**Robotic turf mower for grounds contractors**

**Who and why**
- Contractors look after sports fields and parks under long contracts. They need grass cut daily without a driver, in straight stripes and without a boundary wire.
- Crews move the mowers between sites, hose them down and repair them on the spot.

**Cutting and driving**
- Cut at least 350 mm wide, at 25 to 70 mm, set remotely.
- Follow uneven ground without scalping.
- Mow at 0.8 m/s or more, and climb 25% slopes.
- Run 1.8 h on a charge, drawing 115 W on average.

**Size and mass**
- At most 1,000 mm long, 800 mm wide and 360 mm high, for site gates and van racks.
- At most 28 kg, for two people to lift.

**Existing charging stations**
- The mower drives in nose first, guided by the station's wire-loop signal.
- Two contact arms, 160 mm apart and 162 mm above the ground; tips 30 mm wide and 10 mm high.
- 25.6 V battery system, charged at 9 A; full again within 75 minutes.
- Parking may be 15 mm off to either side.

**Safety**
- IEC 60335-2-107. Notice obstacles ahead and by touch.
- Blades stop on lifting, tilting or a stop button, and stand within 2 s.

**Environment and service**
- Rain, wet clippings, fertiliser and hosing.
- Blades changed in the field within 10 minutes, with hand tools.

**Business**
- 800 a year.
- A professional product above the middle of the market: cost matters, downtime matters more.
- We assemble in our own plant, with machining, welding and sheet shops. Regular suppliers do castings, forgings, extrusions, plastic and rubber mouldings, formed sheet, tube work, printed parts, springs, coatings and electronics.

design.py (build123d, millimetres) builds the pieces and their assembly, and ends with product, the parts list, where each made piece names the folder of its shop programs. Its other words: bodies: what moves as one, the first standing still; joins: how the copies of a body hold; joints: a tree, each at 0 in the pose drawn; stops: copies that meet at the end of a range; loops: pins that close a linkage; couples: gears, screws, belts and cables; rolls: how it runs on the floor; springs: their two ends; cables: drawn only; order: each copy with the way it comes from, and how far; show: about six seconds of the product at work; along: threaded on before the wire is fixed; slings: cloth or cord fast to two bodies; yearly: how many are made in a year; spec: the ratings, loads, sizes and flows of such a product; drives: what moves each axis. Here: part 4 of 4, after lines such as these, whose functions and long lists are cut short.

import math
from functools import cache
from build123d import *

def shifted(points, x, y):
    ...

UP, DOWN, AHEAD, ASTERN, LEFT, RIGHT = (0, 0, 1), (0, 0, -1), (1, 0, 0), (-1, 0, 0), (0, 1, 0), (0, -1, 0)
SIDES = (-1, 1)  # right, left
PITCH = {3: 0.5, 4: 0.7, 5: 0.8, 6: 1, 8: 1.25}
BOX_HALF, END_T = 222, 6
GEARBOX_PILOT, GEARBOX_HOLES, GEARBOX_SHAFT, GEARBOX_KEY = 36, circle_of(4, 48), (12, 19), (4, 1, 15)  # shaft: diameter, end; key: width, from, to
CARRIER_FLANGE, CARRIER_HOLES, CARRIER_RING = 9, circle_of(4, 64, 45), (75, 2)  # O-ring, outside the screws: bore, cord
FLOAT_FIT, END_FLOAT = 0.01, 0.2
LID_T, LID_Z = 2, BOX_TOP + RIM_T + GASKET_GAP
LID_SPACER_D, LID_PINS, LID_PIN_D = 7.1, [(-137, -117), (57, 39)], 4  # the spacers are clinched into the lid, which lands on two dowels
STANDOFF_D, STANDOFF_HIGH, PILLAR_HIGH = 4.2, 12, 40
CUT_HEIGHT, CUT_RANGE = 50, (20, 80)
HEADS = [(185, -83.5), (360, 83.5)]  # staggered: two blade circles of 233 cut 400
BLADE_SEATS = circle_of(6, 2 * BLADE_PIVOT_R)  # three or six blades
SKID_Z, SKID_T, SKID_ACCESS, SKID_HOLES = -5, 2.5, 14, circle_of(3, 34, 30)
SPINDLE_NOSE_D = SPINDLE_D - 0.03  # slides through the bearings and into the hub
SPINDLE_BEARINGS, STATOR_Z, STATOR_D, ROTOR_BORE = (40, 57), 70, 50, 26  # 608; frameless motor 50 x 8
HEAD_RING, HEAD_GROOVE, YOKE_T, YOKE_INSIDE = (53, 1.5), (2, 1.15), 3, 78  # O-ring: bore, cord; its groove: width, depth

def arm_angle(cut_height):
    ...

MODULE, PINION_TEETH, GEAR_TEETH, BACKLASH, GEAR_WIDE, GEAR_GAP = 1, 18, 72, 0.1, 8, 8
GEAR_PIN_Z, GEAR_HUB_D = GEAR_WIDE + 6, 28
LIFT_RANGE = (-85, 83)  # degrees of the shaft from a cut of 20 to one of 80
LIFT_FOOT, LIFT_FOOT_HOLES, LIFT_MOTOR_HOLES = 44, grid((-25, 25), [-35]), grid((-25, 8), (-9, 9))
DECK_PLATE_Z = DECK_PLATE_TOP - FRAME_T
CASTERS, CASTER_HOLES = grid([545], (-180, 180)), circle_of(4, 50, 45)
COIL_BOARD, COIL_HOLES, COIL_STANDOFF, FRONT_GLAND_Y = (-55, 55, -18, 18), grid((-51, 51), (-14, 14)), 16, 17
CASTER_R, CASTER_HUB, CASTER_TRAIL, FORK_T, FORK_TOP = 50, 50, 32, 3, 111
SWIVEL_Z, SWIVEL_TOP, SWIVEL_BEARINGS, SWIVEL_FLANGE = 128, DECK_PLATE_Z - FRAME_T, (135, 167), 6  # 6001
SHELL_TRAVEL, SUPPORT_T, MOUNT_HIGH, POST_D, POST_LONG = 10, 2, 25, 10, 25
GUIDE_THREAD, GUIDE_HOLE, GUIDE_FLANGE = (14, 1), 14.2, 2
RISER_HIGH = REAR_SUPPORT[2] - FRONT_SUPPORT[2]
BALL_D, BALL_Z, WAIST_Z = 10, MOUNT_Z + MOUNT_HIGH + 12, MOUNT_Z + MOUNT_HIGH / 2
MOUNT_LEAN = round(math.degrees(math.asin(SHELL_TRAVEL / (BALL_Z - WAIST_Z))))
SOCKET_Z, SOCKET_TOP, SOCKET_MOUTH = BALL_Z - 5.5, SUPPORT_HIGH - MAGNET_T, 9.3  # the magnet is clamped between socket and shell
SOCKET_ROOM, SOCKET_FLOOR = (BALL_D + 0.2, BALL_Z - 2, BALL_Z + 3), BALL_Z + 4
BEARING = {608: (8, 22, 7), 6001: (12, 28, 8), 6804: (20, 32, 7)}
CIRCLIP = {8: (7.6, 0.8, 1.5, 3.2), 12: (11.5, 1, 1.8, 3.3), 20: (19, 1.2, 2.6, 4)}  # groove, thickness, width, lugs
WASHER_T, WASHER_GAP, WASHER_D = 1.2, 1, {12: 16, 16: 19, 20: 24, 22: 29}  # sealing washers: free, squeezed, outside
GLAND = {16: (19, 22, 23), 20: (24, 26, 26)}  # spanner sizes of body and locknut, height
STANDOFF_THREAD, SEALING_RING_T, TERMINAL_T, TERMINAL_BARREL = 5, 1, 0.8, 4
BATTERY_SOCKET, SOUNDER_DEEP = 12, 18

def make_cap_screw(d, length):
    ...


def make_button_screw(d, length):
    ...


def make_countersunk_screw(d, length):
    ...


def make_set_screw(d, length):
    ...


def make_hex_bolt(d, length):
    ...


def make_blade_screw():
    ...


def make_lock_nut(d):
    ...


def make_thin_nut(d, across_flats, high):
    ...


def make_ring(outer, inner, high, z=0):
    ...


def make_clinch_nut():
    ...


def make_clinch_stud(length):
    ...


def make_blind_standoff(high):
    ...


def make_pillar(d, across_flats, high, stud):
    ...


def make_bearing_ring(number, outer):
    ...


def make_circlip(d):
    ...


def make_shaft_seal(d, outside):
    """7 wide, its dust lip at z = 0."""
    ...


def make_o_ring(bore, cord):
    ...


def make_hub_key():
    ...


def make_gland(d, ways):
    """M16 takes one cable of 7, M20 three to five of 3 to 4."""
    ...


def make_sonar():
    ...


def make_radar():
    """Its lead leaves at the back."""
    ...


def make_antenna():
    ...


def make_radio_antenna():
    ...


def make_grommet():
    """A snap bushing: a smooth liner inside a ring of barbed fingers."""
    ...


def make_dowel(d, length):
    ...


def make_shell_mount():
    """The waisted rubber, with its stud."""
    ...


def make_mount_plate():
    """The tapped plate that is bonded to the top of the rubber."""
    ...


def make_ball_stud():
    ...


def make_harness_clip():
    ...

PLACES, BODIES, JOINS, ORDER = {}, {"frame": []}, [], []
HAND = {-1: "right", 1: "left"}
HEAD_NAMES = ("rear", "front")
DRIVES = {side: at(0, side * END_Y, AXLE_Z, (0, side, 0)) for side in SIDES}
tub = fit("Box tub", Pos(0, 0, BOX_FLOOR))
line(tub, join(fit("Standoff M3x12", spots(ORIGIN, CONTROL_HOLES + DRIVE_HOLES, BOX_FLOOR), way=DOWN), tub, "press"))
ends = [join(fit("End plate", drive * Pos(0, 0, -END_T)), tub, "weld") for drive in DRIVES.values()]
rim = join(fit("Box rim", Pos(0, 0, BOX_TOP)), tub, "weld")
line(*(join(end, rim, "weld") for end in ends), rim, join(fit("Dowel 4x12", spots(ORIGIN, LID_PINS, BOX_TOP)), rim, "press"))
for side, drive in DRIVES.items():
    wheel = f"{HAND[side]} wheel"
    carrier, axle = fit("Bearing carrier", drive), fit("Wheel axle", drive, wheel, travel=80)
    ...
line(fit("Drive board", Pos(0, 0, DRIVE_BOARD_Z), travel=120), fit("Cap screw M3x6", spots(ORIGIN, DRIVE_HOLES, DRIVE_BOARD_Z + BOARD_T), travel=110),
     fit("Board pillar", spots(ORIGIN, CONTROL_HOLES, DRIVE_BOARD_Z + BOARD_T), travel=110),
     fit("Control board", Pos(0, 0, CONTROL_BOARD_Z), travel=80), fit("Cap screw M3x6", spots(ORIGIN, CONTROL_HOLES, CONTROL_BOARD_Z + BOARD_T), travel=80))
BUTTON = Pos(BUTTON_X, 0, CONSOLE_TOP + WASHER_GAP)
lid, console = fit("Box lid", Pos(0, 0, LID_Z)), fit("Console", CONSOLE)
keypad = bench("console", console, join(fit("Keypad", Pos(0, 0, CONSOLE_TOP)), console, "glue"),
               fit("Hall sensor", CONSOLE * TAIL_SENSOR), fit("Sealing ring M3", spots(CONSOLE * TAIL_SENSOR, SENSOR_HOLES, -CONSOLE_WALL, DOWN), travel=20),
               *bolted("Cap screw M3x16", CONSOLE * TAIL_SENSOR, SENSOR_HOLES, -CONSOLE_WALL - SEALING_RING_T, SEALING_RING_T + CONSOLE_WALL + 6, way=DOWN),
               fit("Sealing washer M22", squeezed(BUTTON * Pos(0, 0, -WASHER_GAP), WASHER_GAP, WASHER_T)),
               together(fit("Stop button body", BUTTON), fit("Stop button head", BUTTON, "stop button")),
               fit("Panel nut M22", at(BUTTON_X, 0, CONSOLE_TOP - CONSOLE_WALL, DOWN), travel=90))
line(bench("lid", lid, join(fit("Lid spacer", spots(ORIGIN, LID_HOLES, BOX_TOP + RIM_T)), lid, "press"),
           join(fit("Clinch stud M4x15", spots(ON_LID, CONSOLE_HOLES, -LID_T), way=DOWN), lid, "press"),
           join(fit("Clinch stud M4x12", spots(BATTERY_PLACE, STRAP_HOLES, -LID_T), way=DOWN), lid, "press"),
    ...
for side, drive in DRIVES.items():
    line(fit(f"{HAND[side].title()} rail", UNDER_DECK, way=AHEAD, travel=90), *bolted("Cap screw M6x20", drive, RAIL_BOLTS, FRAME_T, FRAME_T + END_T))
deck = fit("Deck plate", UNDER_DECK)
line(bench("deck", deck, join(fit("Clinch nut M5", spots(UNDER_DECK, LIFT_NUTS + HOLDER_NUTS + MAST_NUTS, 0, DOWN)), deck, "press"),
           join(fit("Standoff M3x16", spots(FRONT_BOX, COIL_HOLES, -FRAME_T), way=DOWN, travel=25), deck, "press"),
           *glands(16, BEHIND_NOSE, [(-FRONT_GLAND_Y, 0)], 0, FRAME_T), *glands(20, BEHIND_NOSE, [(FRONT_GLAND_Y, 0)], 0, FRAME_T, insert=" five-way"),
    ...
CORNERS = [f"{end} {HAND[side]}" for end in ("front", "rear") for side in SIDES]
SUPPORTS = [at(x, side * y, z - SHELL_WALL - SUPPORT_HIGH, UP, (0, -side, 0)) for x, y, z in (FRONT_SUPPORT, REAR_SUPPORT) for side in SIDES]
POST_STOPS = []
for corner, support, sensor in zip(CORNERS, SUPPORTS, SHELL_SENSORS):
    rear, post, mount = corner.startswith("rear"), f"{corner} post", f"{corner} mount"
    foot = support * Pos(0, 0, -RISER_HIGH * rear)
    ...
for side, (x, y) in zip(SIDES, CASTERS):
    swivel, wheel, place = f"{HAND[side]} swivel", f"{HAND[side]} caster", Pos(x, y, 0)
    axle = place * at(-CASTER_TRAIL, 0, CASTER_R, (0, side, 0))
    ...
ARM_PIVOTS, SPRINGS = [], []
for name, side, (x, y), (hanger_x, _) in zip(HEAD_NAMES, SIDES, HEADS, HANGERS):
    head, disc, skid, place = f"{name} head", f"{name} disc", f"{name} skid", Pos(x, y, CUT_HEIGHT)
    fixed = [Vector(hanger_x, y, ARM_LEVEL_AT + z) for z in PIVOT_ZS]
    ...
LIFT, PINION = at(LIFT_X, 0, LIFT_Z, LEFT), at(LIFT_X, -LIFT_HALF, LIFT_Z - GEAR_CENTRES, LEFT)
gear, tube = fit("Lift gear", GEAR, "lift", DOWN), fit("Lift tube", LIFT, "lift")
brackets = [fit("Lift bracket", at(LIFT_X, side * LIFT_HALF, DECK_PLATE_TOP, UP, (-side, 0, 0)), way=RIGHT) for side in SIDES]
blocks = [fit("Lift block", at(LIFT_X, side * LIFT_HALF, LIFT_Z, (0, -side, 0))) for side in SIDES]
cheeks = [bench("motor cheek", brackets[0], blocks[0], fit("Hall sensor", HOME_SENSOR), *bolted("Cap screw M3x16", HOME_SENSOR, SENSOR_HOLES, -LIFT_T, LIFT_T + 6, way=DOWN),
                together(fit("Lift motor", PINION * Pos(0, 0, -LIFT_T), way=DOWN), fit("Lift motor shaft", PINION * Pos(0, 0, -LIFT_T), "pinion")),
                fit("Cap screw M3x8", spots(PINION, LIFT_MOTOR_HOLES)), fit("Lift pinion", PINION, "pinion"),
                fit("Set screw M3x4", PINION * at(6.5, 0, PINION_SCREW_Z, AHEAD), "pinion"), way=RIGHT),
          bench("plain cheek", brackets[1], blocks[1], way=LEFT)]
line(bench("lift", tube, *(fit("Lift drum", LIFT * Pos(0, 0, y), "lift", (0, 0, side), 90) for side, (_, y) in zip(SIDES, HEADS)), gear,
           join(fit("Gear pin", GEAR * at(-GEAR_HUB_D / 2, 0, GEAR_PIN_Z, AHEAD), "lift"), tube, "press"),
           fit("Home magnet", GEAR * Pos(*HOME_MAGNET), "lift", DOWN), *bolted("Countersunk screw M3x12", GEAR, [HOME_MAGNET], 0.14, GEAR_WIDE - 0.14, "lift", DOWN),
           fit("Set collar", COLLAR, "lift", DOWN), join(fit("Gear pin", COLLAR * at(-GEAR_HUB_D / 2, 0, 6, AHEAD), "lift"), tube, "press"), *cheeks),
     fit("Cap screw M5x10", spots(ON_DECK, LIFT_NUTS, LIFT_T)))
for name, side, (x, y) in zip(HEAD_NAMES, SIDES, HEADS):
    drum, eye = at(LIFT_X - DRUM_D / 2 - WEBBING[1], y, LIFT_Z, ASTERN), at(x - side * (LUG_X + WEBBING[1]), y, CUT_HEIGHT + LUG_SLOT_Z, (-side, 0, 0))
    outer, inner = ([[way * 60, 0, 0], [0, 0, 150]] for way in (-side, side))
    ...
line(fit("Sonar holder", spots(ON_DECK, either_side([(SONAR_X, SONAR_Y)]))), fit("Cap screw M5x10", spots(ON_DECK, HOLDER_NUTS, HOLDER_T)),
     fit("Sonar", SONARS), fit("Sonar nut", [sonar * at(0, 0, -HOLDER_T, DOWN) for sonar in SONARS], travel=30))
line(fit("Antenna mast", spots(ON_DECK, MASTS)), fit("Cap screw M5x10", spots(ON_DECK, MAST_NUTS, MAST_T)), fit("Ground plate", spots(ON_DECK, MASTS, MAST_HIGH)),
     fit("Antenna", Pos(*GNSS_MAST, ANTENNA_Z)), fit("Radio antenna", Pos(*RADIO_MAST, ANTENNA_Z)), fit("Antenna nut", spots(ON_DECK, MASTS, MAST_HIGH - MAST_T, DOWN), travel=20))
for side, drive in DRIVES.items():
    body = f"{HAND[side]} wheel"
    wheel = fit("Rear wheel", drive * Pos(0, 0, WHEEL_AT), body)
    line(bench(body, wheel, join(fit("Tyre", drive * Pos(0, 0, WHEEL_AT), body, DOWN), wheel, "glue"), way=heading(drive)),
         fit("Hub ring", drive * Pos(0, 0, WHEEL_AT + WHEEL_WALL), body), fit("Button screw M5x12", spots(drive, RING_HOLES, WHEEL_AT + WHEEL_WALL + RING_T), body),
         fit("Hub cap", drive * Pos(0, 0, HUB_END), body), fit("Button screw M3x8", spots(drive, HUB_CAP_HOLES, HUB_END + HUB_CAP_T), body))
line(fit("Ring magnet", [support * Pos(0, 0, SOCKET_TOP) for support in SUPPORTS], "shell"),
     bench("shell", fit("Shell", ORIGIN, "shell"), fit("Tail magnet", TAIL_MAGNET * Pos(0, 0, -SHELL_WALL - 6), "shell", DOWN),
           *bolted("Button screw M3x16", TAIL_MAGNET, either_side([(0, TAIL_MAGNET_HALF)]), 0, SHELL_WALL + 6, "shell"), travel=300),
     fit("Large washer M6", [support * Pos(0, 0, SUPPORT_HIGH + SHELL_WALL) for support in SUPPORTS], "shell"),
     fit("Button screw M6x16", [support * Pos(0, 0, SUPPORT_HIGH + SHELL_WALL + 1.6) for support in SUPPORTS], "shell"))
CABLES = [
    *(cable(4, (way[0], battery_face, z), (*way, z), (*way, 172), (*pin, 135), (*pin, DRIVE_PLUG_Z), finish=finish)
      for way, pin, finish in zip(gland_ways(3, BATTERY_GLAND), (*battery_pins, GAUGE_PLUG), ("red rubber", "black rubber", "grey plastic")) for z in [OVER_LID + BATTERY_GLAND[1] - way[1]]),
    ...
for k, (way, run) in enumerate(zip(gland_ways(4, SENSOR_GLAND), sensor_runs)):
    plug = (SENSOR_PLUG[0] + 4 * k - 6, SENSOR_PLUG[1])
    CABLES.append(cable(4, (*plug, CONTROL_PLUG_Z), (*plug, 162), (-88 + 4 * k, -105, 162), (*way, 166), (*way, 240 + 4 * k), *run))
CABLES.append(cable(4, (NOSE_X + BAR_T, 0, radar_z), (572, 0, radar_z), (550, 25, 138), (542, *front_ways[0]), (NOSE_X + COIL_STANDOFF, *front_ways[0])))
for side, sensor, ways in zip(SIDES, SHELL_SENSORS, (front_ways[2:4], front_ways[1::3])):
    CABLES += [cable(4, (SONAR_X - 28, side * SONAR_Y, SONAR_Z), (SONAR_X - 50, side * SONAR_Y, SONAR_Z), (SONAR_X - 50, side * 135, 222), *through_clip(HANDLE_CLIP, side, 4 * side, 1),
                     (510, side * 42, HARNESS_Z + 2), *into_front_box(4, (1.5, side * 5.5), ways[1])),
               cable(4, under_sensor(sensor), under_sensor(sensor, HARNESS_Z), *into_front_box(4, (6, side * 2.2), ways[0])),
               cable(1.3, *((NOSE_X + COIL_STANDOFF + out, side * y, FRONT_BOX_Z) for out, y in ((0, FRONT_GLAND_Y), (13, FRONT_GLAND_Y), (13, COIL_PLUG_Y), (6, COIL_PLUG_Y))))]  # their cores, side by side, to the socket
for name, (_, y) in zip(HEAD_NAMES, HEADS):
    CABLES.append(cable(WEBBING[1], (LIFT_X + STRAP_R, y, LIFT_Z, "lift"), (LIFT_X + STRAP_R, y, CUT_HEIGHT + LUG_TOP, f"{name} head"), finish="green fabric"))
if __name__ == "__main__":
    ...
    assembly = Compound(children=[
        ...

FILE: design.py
        *[place * make_ring(WASHER_D[12], 12, WASHER_T) for place in PLACES["Sealing washer M12"]],  # Sealing washer M12
        *[place * make_ring(WASHER_D[16], 16, WASHER_T) for place in PLACES["Sealing washer M16"]],  # Sealing washer M16
        *[place * make_ring(WASHER_D[20], 20, WASHER_T) for place in PLACES["Sealing washer M20"]],  # Sealing washer M20
        *[place * make_ring(WASHER_D[22], 22, WASHER_T) for place in PLACES["Sealing washer M22"]],  # Sealing washer M22
        *[place * make_sonar() for place in PLACES["Sonar"]],  # Sonar
        *[place * make_thin_nut(30, 36, 5) for place in PLACES["Sonar nut"]],  # Sonar nut
        *[place * make_radar() for place in PLACES["Radar"]],  # Radar
        *[place * make_antenna() for place in PLACES["Antenna"]],  # Antenna
        *[place * make_radio_antenna() for place in PLACES["Radio antenna"]],  # Radio antenna
        *[place * make_thin_nut(12, 15, 3) for place in PLACES["Antenna nut"]],  # Antenna nut
        *[place * make_shell_mount() for place in PLACES["Shell mount"]],  # Shell mount
        *[place * make_mount_plate() for place in PLACES["Mount plate"]],  # Mount plate
        *[place * make_ball_stud() for place in PLACES["Ball stud"]],  # Ball stud
        *[place * make_pillar(6, 10, RISER_HIGH, 15) for place in PLACES["Support riser"]],  # Support riser
        *[place * make_pillar(3, 5.5, PILLAR_HIGH, 6) for place in PLACES["Board pillar"]],  # Board pillar
        *[place * make_harness_clip() for place in PLACES["Harness clip"]],  # Harness clip
        *[place * make_grommet() for place in PLACES["Grommet"]],  # Grommet
        *[place * make_gland(16, 1) for place in PLACES["Gland M16"]],  # Gland M16
        *[place * make_thin_nut(16, GLAND[16][1], 5) for place in PLACES["Gland nut M16"]],  # Gland nut M16
        *[place * make_gland(20, 4) for place in PLACES["Gland M20"]],  # Gland M20
        *[place * make_gland(20, 3) for place in PLACES["Gland M20 three-way"]],  # Gland M20 three-way
        *[place * make_gland(20, 5) for place in PLACES["Gland M20 five-way"]],  # Gland M20 five-way
        *[place * make_thin_nut(20, GLAND[20][1], 5) for place in PLACES["Gland nut M20"]],  # Gland nut M20
        *[place * make_bearing_ring(608, True) for place in PLACES["Bearing 608 outer ring"]],  # Bearing 608 outer ring
        *[place * make_bearing_ring(608, False) for place in PLACES["Bearing 608 inner ring"]],  # Bearing 608 inner ring
        *[place * make_bearing_ring(6001, True) for place in PLACES["Bearing 6001 outer ring"]],  # Bearing 6001 outer ring
        *[place * make_bearing_ring(6001, False) for place in PLACES["Bearing 6001 inner ring"]],  # Bearing 6001 inner ring
        *[place * make_bearing_ring(6804, True) for place in PLACES["Bearing 6804 outer ring"]],  # Bearing 6804 outer ring
        *[place * make_bearing_ring(6804, False) for place in PLACES["Bearing 6804 inner ring"]],  # Bearing 6804 inner ring
        *[place * make_circlip(8) for place in PLACES["Circlip 8"]],  # Circlip 8
        *[place * make_circlip(12) for place in PLACES["Circlip 12"]],  # Circlip 12
        *[place * make_circlip(20) for place in PLACES["Circlip 20"]],  # Circlip 20
        *[place * make_shaft_seal(22, 32 + FLOAT_FIT) for place in PLACES["Wheel seal"]],  # Wheel seal
        *[place * make_shaft_seal(SPINDLE_NOSE_D, 22) for place in PLACES["Spindle seal"]],  # Spindle seal
        *[place * make_o_ring(*CARRIER_RING) for place in PLACES["Carrier O-ring"]],  # Carrier O-ring
        *[place * make_hub_key() for place in PLACES["Hub key"]],  # Hub key
        *[place * make_dowel(LID_PIN_D, 12) for place in PLACES["Dowel 4x12"]],  # Dowel 4x12
        *[place * make_ring(4, 2.4, GEAR_HUB_D) for place in PLACES["Gear pin"]],  # Gear pin
        *[place * make_blade_screw() for place in PLACES["Blade screw"]],  # Blade screw
        *[place * make_ring(14, 7.4, 1.6) for place in PLACES["Blade washer"]],  # Blade washer
        *[place * make_ring(6, 5, 8, -8) for place in PLACES["Blade insert"]],  # Blade insert
        *[place * make_clinch_stud(12) for place in PLACES["Clinch stud M4x12"]],  # Clinch stud M4x12
        *[place * make_clinch_stud(15) for place in PLACES["Clinch stud M4x15"]],  # Clinch stud M4x15
        *[place * make_clinch_nut() for place in PLACES["Clinch nut M5"]],  # Clinch nut M5
        *[place * make_blind_standoff(STANDOFF_HIGH) for place in PLACES["Standoff M3x12"]],  # Standoff M3x12
        *[place * make_blind_standoff(COIL_STANDOFF) for place in PLACES["Standoff M3x16"]],  # Standoff M3x16
        *[place * make_ring(12, 4.3, 1) for place in PLACES["Large washer M4"]],  # Large washer M4
        *[place * make_ring(15, 5.3, 1) for place in PLACES["Large washer M5"]],  # Large washer M5
        *[place * make_ring(18, 6.4, 1.6) for place in PLACES["Large washer M6"]],  # Large washer M6
        *[place * make_lock_nut(3) for place in PLACES["Lock nut M3"]],  # Lock nut M3
        *[place * make_lock_nut(4) for place in PLACES["Lock nut M4"]],  # Lock nut M4
        *[place * make_lock_nut(5) for place in PLACES["Lock nut M5"]],  # Lock nut M5
        *[place * make_lock_nut(6) for place in PLACES["Lock nut M6"]],  # Lock nut M6
        *[place * make_lock_nut(8) for place in PLACES["Lock nut M8"]],  # Lock nut M8
        *[place * make_cap_screw(3, 6) for place in PLACES["Cap screw M3x6"]],  # Cap screw M3x6
        *[place * make_cap_screw(3, 8) for place in PLACES["Cap screw M3x8"]],  # Cap screw M3x8
        *[place * make_cap_screw(3, 16) for place in PLACES["Cap screw M3x16"]],  # Cap screw M3x16
        *[place * make_cap_screw(4, 10) for place in PLACES["Cap screw M4x10"]],  # Cap screw M4x10
        *[place * make_cap_screw(4, 12) for place in PLACES["Cap screw M4x12"]],  # Cap screw M4x12
        *[place * make_cap_screw(4, 16) for place in PLACES["Cap screw M4x16"]],  # Cap screw M4x16
        *[place * make_cap_screw(4, 20) for place in PLACES["Cap screw M4x20"]],  # Cap screw M4x20
        *[place * make_cap_screw(5, 10) for place in PLACES["Cap screw M5x10"]],  # Cap screw M5x10
        *[place * make_cap_screw(5, 12) for place in PLACES["Cap screw M5x12"]],  # Cap screw M5x12
        *[place * make_cap_screw(6, 12) for place in PLACES["Cap screw M6x12"]],  # Cap screw M6x12
        *[place * make_cap_screw(6, 16) for place in PLACES["Cap screw M6x16"]],  # Cap screw M6x16
        *[place * make_cap_screw(6, 20) for place in PLACES["Cap screw M6x20"]],  # Cap screw M6x20
        *[place * make_button_screw(3, 8) for place in PLACES["Button screw M3x8"]],  # Button screw M3x8
        *[place * make_button_screw(3, 16) for place in PLACES["Button screw M3x16"]],  # Button screw M3x16
        *[place * make_button_screw(4, 8) for place in PLACES["Button screw M4x8"]],  # Button screw M4x8
        *[place * make_button_screw(4, 10) for place in PLACES["Button screw M4x10"]],  # Button screw M4x10
        *[place * make_button_screw(4, 12) for place in PLACES["Button screw M4x12"]],  # Button screw M4x12
        *[place * make_button_screw(5, 12) for place in PLACES["Button screw M5x12"]],  # Button screw M5x12
        *[place * make_button_screw(5, 20) for place in PLACES["Button screw M5x20"]],  # Button screw M5x20
        *[place * make_button_screw(6, 10) for place in PLACES["Button screw M6x10"]],  # Button screw M6x10
        *[place * make_button_screw(6, 16) for place in PLACES["Button screw M6x16"]],  # Button screw M6x16
        *[place * make_button_screw(8, 16) for place in PLACES["Button screw M8x16"]],  # Button screw M8x16
        *[place * make_countersunk_screw(3, 12) for place in PLACES["Countersunk screw M3x12"]],  # Countersunk screw M3x12
        *[place * make_countersunk_screw(4, 14) for place in PLACES["Countersunk screw M4x14"]],  # Countersunk screw M4x14
        *[place * make_set_screw(3, 4) for place in PLACES["Set screw M3x4"]],  # Set screw M3x4
        *[place * make_set_screw(5, 8) for place in PLACES["Set screw M5x8"]],  # Set screw M5x8
        *[place * make_hex_bolt(8, 70) for place in PLACES["Hex bolt M8x70"]],  # Hex bolt M8x70
    ])


def made(material, finish, *names, **more):
    return {name: {"folder": name.lower().replace(" ", "_"), "material": material, "finish": finish, **more} for name in names}


def bought(what, material, finish, grams, *threads, **more):
    return {"bought": what, "material": material, "finish": finish, "grams": grams, **({"threads": list(threads)} if threads else {}), **more}


def thread(male, d, z0, z1, pitch=None, xy=(0, 0)):
    return {"male": male, "d": d, "pitch": pitch or PITCH[d], "from": [*xy, z0], "to": [*xy, z1]}


def hinge(name, on, point, axis, **more):
    return {"name": name, "type": "hinge", "on": on, "moves": name, "at": list(point), "axis": list(axis), **more}


SCREWS = {"Cap screw": "ISO4762", "Button screw": "ISO7380", "Countersunk screw": "ISO10642", "Set screw": "ISO4026"}
STANDARDS = {"Hex bolt": "ISO4017", "Lock nut": "ISO10511", "Dowel": "ISO2338", "Clinch nut": "CLINCH", "Clinch stud": "STUD"}
GEARMOTOR = "brushless gear motor 57 mm, 24 V 90 W, 45:1, 10 N m, with Hall sensors and spring brake"
DISC_MOTOR = "frameless torque motor 50 x 8, bore 26, 24 V 3000 rpm, 0.25 N m, Hall sensors"
LIFT_MOTOR = "worm gear motor 24 V 10 rpm, 1 N m, 46 x 32, shaft 6 mm, with pulse encoder, sealed to IP65"
CASTER_WHEEL, STOP_BUTTON = "caster wheel 100 x 32, plain bore 12, polypropylene with rubber tread", "stop button 22 mm, head 40, two break contacts 24 V 2 A, IP67"
BEARING_GRAMS = {608: 12, 6001: 22, 6804: 18}
BALL_JOINT = "in-line ball joint, ball 10, stud M6, acetal socket with a brass thread M6, pulls off at 100 N"
SHELL_MOUNT = "waisted rubber mount 25 x 25, M6, 70 Shore A"
ARM_RANGE = [round(arm_angle(cut) - arm_angle(CUT_HEIGHT), 1) for cut in CUT_RANGE]
BALLS, WAISTS = ([(support * Pos(0, 0, z)).position for support in SUPPORTS] for z in (BALL_Z, WAIST_Z))
JOINTS = [*(hinge(f"{HAND[side]} wheel", "frame", drive.position, LEFT) for side, drive in DRIVES.items()),
          hinge("lift", "frame", LIFT.position, RIGHT, range=list(LIFT_RANGE)), hinge("pinion", "frame", PINION.position, RIGHT),
          {"name": "stop button", "type": "slide", "on": "frame", "moves": "stop button", "at": list(BUTTON.position), "axis": list(DOWN), "range": [0, 3],
           "holds_by": ["Stop button body-1", "Stop button head-1"]},
          hinge("shell", f"{CORNERS[0]} mount", BALLS[0], LEFT)]
for k, corner in enumerate(CORNERS):
    JOINTS += [{"name": f"{corner} post", "type": "slide", "on": "frame", "moves": f"{corner} post", "at": [BALLS[k].X, BALLS[k].Y, DECK_PLATE_Z], "axis": list(UP),
                **({} if k % 2 else {"range": [0, SHELL_TRAVEL]})},
               hinge(f"{corner} mount", f"{corner} post", WAISTS[k], LEFT, flexes=f"Shell mount-{k + 1}", **({} if k else {"range": [-MOUNT_LEAN, MOUNT_LEAN]}))]
for side, (x, y) in zip(SIDES, CASTERS):
    JOINTS += [hinge(f"{HAND[side]} swivel", "frame", (x, y, SWIVEL_BEARINGS[0]), UP), hinge(f"{HAND[side]} caster", f"{HAND[side]} swivel", (x - CASTER_TRAIL, y, CASTER_R), LEFT)]
for name, (x, y), (fixed, moving) in zip(HEAD_NAMES, HEADS, ARM_PIVOTS):
    JOINTS += [hinge(f"{name} lower arm", "frame", fixed[0], LEFT), hinge(f"{name} upper arm", "frame", fixed[1], LEFT), hinge(f"{name} head", f"{name} lower arm", moving[0], RIGHT, range=ARM_RANGE),
               hinge(f"{name} disc", f"{name} head", (x, y, CUT_HEIGHT + SPINDLE_BEARINGS[0]), UP), hinge(f"{name} skid", f"{name} disc", (x, y, CUT_HEIGHT + SKID_Z), UP),
               *(hinge(f"{name} blade {k + 1}", f"{name} disc", (u, v, CUT_HEIGHT), UP) for k, (u, v) in enumerate(shifted(BLADE_SEATS[::2], x, y)))]

product = {
    "name": "Robotic turf mower",
    "yearly": 800,
    "pieces": {
        **made("ASA", "#58595b plastic", "Shell"),
        **made("ASA", "#1c1c1e plastic", "Console"),
        **made("ASA", "white plastic", "Front box", "Skid cap"),
        **made("PA6-GF30", "#343436 plastic", "Rear wheel", "Blade disc", "Head arm"),
        **made("rubber EPDM", "black rubber", "Tyre"),
        **made("foam", "black foam", "Lid gasket", "Console gasket", "Front gasket", "Battery pad"),
        **made("acetal (POM)", "white plastic", "Lift drum", "Lift block", "Contact bar", "Rotor guard"),
        **made("acetal (POM)", "black plastic", "Lift gear"),
        **made("aluminium 5052-H32", "aluminium", "Box tub", "End plate", "Box rim", "Box lid", "Battery strap", "Skid disc", "Head yoke", "Head hanger", "Lift bracket",
               "Left rail", "Right rail", "Antenna mast", "Ground plate", "Sensor bracket", "Tall sensor bracket", "Strap lug", "Tail stand", "Cable guard"),
        **made("aluminium 5052-H32", "black paint", "Deck plate", "Sonar holder"),
        **made("aluminium 6061-T6", "aluminium", "Bearing carrier", "Axle spacer", "Wheel hub", "Disc hub", "Skid carrier", "Motor housing", "Lift tube", "Swivel housing"),
        **made("stainless steel 304", "stainless steel", "Hub ring", "Hub cap", "Axle washer", "Handle", "Caster fork", "Balance spring"),
        **made("stainless steel 303", "stainless steel", "Wheel axle", "Spindle", "Pivot pin", "Caster stem", "Caster sleeve"),
        **made("stainless steel 420", "stainless steel", "Blade"),
        **made("brass C360", "brass", "Lift pinion"),
        **made("brass C360", "nickel", "Post guide"),
        **made("phosphor bronze", "nickel", "Charge contact"),
        **made("FR4", "green plastic", "Drive board", "Control board", "Coil board"),
        **{name: {"bought": f"{SCREWS[kind]} {size} stainless A2, with locking patch", "finish": "stainless steel"} for name in PLACES for kind, _, size in [name.rpartition(" ")] if kind in SCREWS},
        **{f"Standoff M3x{high}": bought(f"closed-end clinch standoff M3, {high} long, barrel 4.2", "steel", "zinc steel", round(0.09 * high, 1), thread(False, 3, high, high - STANDOFF_THREAD))
           for high in (STANDOFF_HIGH, COIL_STANDOFF)},
        **{name: {"bought": f"{STANDARDS[kind]} {size}"} for name in PLACES for kind, _, size in [name.rpartition(" ")] if kind in STANDARDS},
        **{f"Bearing {number} {which} ring": bought(f"ball bearing {number}-2RS, {d} x {outside} x {wide}", "bearing steel 100Cr6", "steel", round(BEARING_GRAMS[number] * share, 1))
           for number, (d, outside, wide) in BEARING.items() for which, share in (("outer", 0.7), ("inner", 0.3))},
        **{f"Circlip {d}": bought(f"shaft circlip DIN 471 {d} x {t}, groove {groove} x {t + 0.1:.1f}", "stainless spring steel 301", "stainless steel", round(d * d / 250, 2), flexible=True)
           for d, (groove, t, _, _) in CIRCLIP.items()},
        **{name: bought(f"cable gland M{d} x 1.5, IP68, {insert}", "PA6", "black plastic", d / 2, thread(True, d, 0, -9, 1.5))
           for name, d, insert in (("Gland M16", 16, "for 5 to 8 mm"), ("Gland M20", 20, "four-way insert"), ("Gland M20 three-way", 20, "three-way insert"), ("Gland M20 five-way", 20, "five-way insert"))},
        **{f"Sealing washer M{d}": bought(f"flat sealing washer {d} x {outside} x {WASHER_T}", "rubber NBR", "black rubber", 0.2) for d, outside in WASHER_D.items()},
        **{f"Gland nut M{d}": bought(f"gland locknut M{d} x 1.5", "PA6", "black plastic", 2, thread(False, d, 0, 5, 1.5)) for d in GLAND},
        **{f"Large washer M{d}": bought(f"large washer ISO7093 M{d}, {3 * d} x {t}", "stainless steel 304", "stainless steel", g) for d, t, g in ((4, 1, 0.8), (5, 1, 1.2), (6, 1.6, 2.8))},
        "Lift strap": bought("polyester webbing 25 x 1.2, its ends and eyes hot-cut", "fabric", "green fabric", 5),
        "Eye ring": bought("round spacer 8 x 5.2 x 1.2", "stainless steel 303", "stainless steel", 0.3),
        "Gearmotor": bought(GEARMOTOR, "steel", "black paint", 1570, *(thread(False, 4, -END_T, -END_T - 10, xy=p) for p in GEARBOX_HOLES)),
        "Gearmotor shaft": bought(GEARMOTOR, "steel", "steel", 31),
        "Stator": bought(DISC_MOTOR, "steel", "steel", 39.6),
        "Windings": bought(DISC_MOTOR, "copper", "copper", 43),
        "Hall board": bought(DISC_MOTOR, "FR4", "green plastic", 2),
        "Rotor": bought(DISC_MOTOR, "steel", "nickel", 32.5),
        "Motor plug": bought("latching plug and socket, 8 ways, 3 mm pitch, 8 A", "PA6", "black plastic", 3),
        "Spindle spacer": bought("bearing spacer for 608, 8 x 11 x 10", "steel", "steel", 3.4),
        "Swivel spacer": bought("bearing spacer for 6001, 12 x 15 x 24", "steel", "steel", 11.6),
        "Pivot bush": bought("flanged plain bush 8 x 10 x 10, flange 15, plastic", "PA6", "dark grey plastic", 0.55),
        "Lift motor": bought(LIFT_MOTOR, "zinc", "zinc steel", 147, *(thread(False, 3, 0, -6, xy=p) for p in LIFT_MOTOR_HOLES)),
        "Lift motor shaft": bought(LIFT_MOTOR, "steel", "steel", 8),
        "Set collar": bought("pinned collar DIN 705 B 16", "stainless steel 303", "stainless steel", 37),
        "Caster wheel": bought(CASTER_WHEEL, "PP", "light grey plastic", 60),
        "Caster tread": bought(CASTER_WHEEL, "rubber", "grey rubber", 105),
        "Battery": bought("LiFePO4 battery 25.6 V 8.55 Ah, 30 A, with protection board, charge gauge, thermistor, fuse and sealed socket", "ABS", "black plastic", 2200),
        "Main switch": bought("toggle switch 24 V 30 A, sealed", "PA6", "black plastic", 28, thread(True, 12, -LID_T, 9, 0.75)),
        "Switch nut": bought("panel nut M12 x 0.75", "brass", "nickel", 2, thread(False, 12, 0, 3, 0.75)),
        "Keypad": bought("membrane keypad, three keys and three lamps, with tail", "PET", "#262628 plastic", 10),
        "Stop button body": bought(STOP_BUTTON, "PA6", "black plastic", 24, thread(True, 22, 0, -14, 1)),
        "Stop button head": bought(STOP_BUTTON, "PA6", "#ee3a3c plastic", 8),
        "Sounder": bought("panel sounder 22 mm, piezo, 5 V 20 mA, 85 dB, IP67", "PA6", "black plastic", 12, thread(True, 22, 0, -SOUNDER_DEEP, 1)),
        "Vent": bought("screw-in membrane vent M12 x 1.5, IP68", "PA6", "black plastic", 2, thread(True, 12, 0, -8, 1.5)),
        "Vent nut": bought("gland locknut M12 x 1.5", "PA6", "black plastic", 1, thread(False, 12, 0, 5, 1.5)),
        "Panel nut M22": bought("panel nut M22 x 1", "PA6", "black plastic", 2, thread(False, 22, 0, 4, 1)),
        "Hall sensor": bought("three-axis Hall position sensor 5 V, SENT output, in a flange housing, IP67", "PA6-GF30", "black plastic", 6),
        "Tail magnet": bought("actuator magnet in a flange housing", "PA6-GF30", "black plastic", 6),
        "Ring magnet": bought("ring magnet 20 x 6.4 x 4, neodymium", "steel", "nickel", 8.5),
        "Home magnet": bought("countersunk ring magnet 10 x 3 for M3, neodymium", "steel", "nickel", 1.4),
        "Ring terminal": bought("bare crimp ring terminal M4, 1.5-2.5 mm2", "copper", "tin", 0.7),
        "Lid spacer": bought("self-clinching spacer for M4, plain bore, 4 long, barrel 7.1", "stainless steel 303", "stainless steel", 0.8),
        "Flange sleeve": bought("round spacer 6 x 4.2 x 5", "stainless steel 303", "stainless steel", 0.6),
        "Sealing ring M6": bought("sealing ring DIN 7603 A 6 x 10 x 1", "aluminium 1050-H14", "aluminium", 0.1),
        "Sealing ring M3": bought("nylon sealing ring 3 x 6 x 1", "PA6", "white plastic", 0.03),
        "Shell post": bought("round spacer 10 x 25, M6 through", "stainless steel 303", "stainless steel", 11, thread(False, 6, 0, POST_LONG)),
        "Guide nut": bought("panel nut M14 x 1", "brass", "nickel", 2.5, thread(False, GUIDE_THREAD[0], 0, 3, GUIDE_THREAD[1])),
        "Sonar": bought("ultrasonic sensor 50 mm, 5 V 30 mA, IP67", "PBT-GF30", "black plastic", 55, thread(True, 30, 0, -28, 1.5)),
        "Sonar nut": bought("sensor nut M30 x 1.5", "PA6", "black plastic", 3, thread(False, 30, 0, 5, 1.5)),
        "Radar": bought("60 GHz radar sensor 44 x 34 x 10, 5 V, lead at the back, IP67", "PBT-GF30", "black plastic", 20),
        "Antenna": bought("RTK GNSS antenna 66 mm, active, 3.3 V", "ASA", "white plastic", 135, thread(True, 12, 0, -16, 0.75)),
        "Radio antenna": bought("LTE and Wi-Fi antenna 50 mm, stud mount, two leads, IP67", "ASA", "black plastic", 60, thread(True, 12, 0, -16, 0.75)),
        "Antenna nut": bought("panel nut M12 x 0.75", "brass", "nickel", 2, thread(False, 12, 0, 3, 0.75)),
        "Shell mount": bought(SHELL_MOUNT, "rubber", "black rubber", 14, thread(True, 6, 0, -15)),
        "Mount plate": bought(SHELL_MOUNT, "steel", "zinc steel", 9, thread(False, 6, MOUNT_HIGH, MOUNT_HIGH - 8)),
        "Ball stud": bought(BALL_JOINT, "stainless steel 303", "stainless steel", 9, thread(True, 6, 0, -8)),
        "Shell socket": bought(BALL_JOINT, "acetal (POM)", "black plastic", 5, thread(False, 6, SOCKET_TOP, SOCKET_FLOOR)),
        "Support riser": bought("male-female hexagon standoff M6 x 25 + 15", "stainless steel 303", "stainless steel", 17, thread(True, 6, 0, -15), thread(False, 6, RISER_HIGH, RISER_HIGH - 15)),
        "Board pillar": bought("male-female hexagon standoff M3 x 40 + 6, 5.5 across flats", "brass", "brass", 9, thread(True, 3, 0, -6), thread(False, 3, PILLAR_HIGH, PILLAR_HIGH - 7.5)),
        "Harness clip": bought("push-mount cable tie for a 6.5 hole", "PA6", "black plastic", 2),
        "Grommet": bought("snap bushing for a 25 mm hole, 19 bore, 3 mm panel", "PA6", "black plastic", 2),
        "Wheel seal": bought("shaft seal 22 x 32 x 7, two lips", "rubber NBR", "black rubber", 5),
        "Spindle seal": bought("shaft seal 8 x 22 x 7, two lips", "rubber NBR", "black rubber", 4),
        "Carrier O-ring": {"bought": "ORING {}x{}".format(*CARRIER_RING)},
        "Head O-ring": {"bought": "ORING {}x{}".format(*HEAD_RING)},
        "Hub key": bought("parallel key DIN 6885 A 5 x 5 x 14", "steel C45", "steel", 2.5),
        "Gear pin": bought("slotted spring pin ISO 8752 4 x 28", "spring steel", "blackened steel", 1.8),
        "Blade screw": bought("slotted shoulder screw DIN 923 M5 x 2.5, with locking patch", "stainless steel 303", "stainless steel", 3.7, thread(True, 5, -2.5, -9.5)),
        "Blade washer": bought("washer ISO7089 M7, 14 x 1.6", "stainless steel 304", "stainless steel", 1.4),
        "Blade insert": {"bought": "INSERT M5x8"},
    },
    "bodies": BODIES,
    "joins": JOINS,
    "joints": JOINTS,
    "stops": [{"joint": "stop button", "at": 3, "between": ["Stop button head-1", "Stop button body-1"]},
              *({"joint": f"{corner} post", "at": end, "between": pair} for corner, pairs in list(zip(CORNERS, POST_STOPS))[::2] for end, pair in zip((0, SHELL_TRAVEL), pairs))],
    "loops": [*({"between": [f"{name} head", f"{name} upper arm"], "at": list(moving[1]), "axis": list(LEFT)} for name, (_, moving) in zip(HEAD_NAMES, ARM_PIVOTS)),
              *({"between": ["shell", f"{corner} mount"], "at": list(ball), "axis": list(LEFT)} for corner, ball in zip(CORNERS[1:], BALLS[1:]))],
    "couples": [{"follows": "pinion", "drive": "lift", "ratio": -GEAR_TEETH / PINION_TEETH, "between": ["Lift pinion-1", "Lift gear-1"]},
                *({"follows": f"{name} head", "drive": "lift", "ratio": round(ARM_RANGE[1] / LIFT_RANGE[1], 3), "cable": True} for name in HEAD_NAMES)],
    "slings": [[f"Lift strap-{k + 1}", "lift", f"{name} head"] for k, name in enumerate(HEAD_NAMES)],
    "springs": SPRINGS,
    "drives": [*({"joint": f"{HAND[side]} wheel", "by": [f"Gearmotor-{k + 1}", f"Gearmotor shaft-{k + 1}"], "rated": 10, "peak": 20, "speed": 440, "brake": True} for k, side in enumerate(SIDES)),
               *({"joint": f"{name} disc", "by": [f"Stator-{k + 1}", f"Rotor-{k + 1}"], "rated": 0.25, "peak": 0.5, "speed": 18000} for k, name in enumerate(HEAD_NAMES)),
               {"joint": "lift", "by": ["Lift motor-1", "Lift motor shaft-1"], "rated": 3.6, "peak": 7, "speed": 15, "brake": True}],
    "rolls": {"along": list(AHEAD), "wheels": [[f"{HAND[side]} {what}", f"{tyre}-{k + 1}"] for what, tyre in (("wheel", "Tyre"), ("caster", "Caster tread")) for k, side in enumerate(SIDES)]},
    # Rails: the battery gives 25.6 V, 30 A at most, through a 30 A fuse and the main switch, all on 4 mm2 leads; the drive board makes 5 V 2 A of it, and each board its own 3.3 V.
    # A third lead brings the battery's charge gauge and thermistor to the drive board, which also measures the volts of the charge contacts and on both sides of the stop relay.
    # Wheel motors, 4 A and 8 A at peak: a three-phase driver and a brake output each on the drive board; a 5.5 mm lead of 3 x 0.75 mm2, and a 4 mm one with the Hall and brake cores.
    # Disc motors, 4 A and 8 A at peak: a three-phase driver and a brake relay each; 7 mm cables with the Hall cores, slack for the heads' lift, to a plug above the rotor guard.
    # Lift motor, 1 A at stall: an H-bridge; a 4 mm cable with the pulse cores. Charge contacts, 9 A: two 4 mm leads to a 15 A fuse and an ideal diode on the drive board.
    # Stop button: two break contacts on the control board. One tells the safety controller. The other drops the 30 A relay that feeds all five drivers, and both brake relays,
    # whose back contacts load the disc motors with 0.47 ohms a phase: a disc stands within 2 s, with or without power. The drivers are precharged before the relay closes.
    # Tilt sensor: on the control board; over 25 degrees the safety controller drops the same relays. The boards' components are not drawn.
    # Collision, tail lift and home sensors: 4 mm cables to the control board, which zeroes them at set-up. Keypad: its tail. Sounder: a 3 mm lead.
    # Antennas: a 4 mm coaxial cable to the RTK receiver, and two of 3 mm, with U.FL pigtails, to the modem and the Wi-Fi module.
    # Sonars, radar and front lift sensors end on the coil board, which carries the upright loop coil; the 7 mm harness links it to the control board.
    # Each cable parts at a sealed in-line plug outside its gland, and has slack in the box for lifting the lid; plugs and slack are not drawn
    "cables": CABLES,
    "order": ORDER,
    "show": [{"move": {"lift": LIFT_RANGE[1]}, "seconds": 1},
             {"move": {"lift": LIFT_RANGE[0], "rear disc": 1080, "front disc": 1080}, "seconds": 1.5},
             {"move": {"roll": 900, "rear disc": 4320, "front disc": 4320}, "seconds": 2.5, "steady": True},
             {"move": {"lift": 0, "rear disc": 5040, "front disc": 5040}, "seconds": 1}],
    "spec": {"size": [899, 724, 325], "grams": 25000, "volts": 25.6, "watts": 115, "run_hours": 1.8},
}
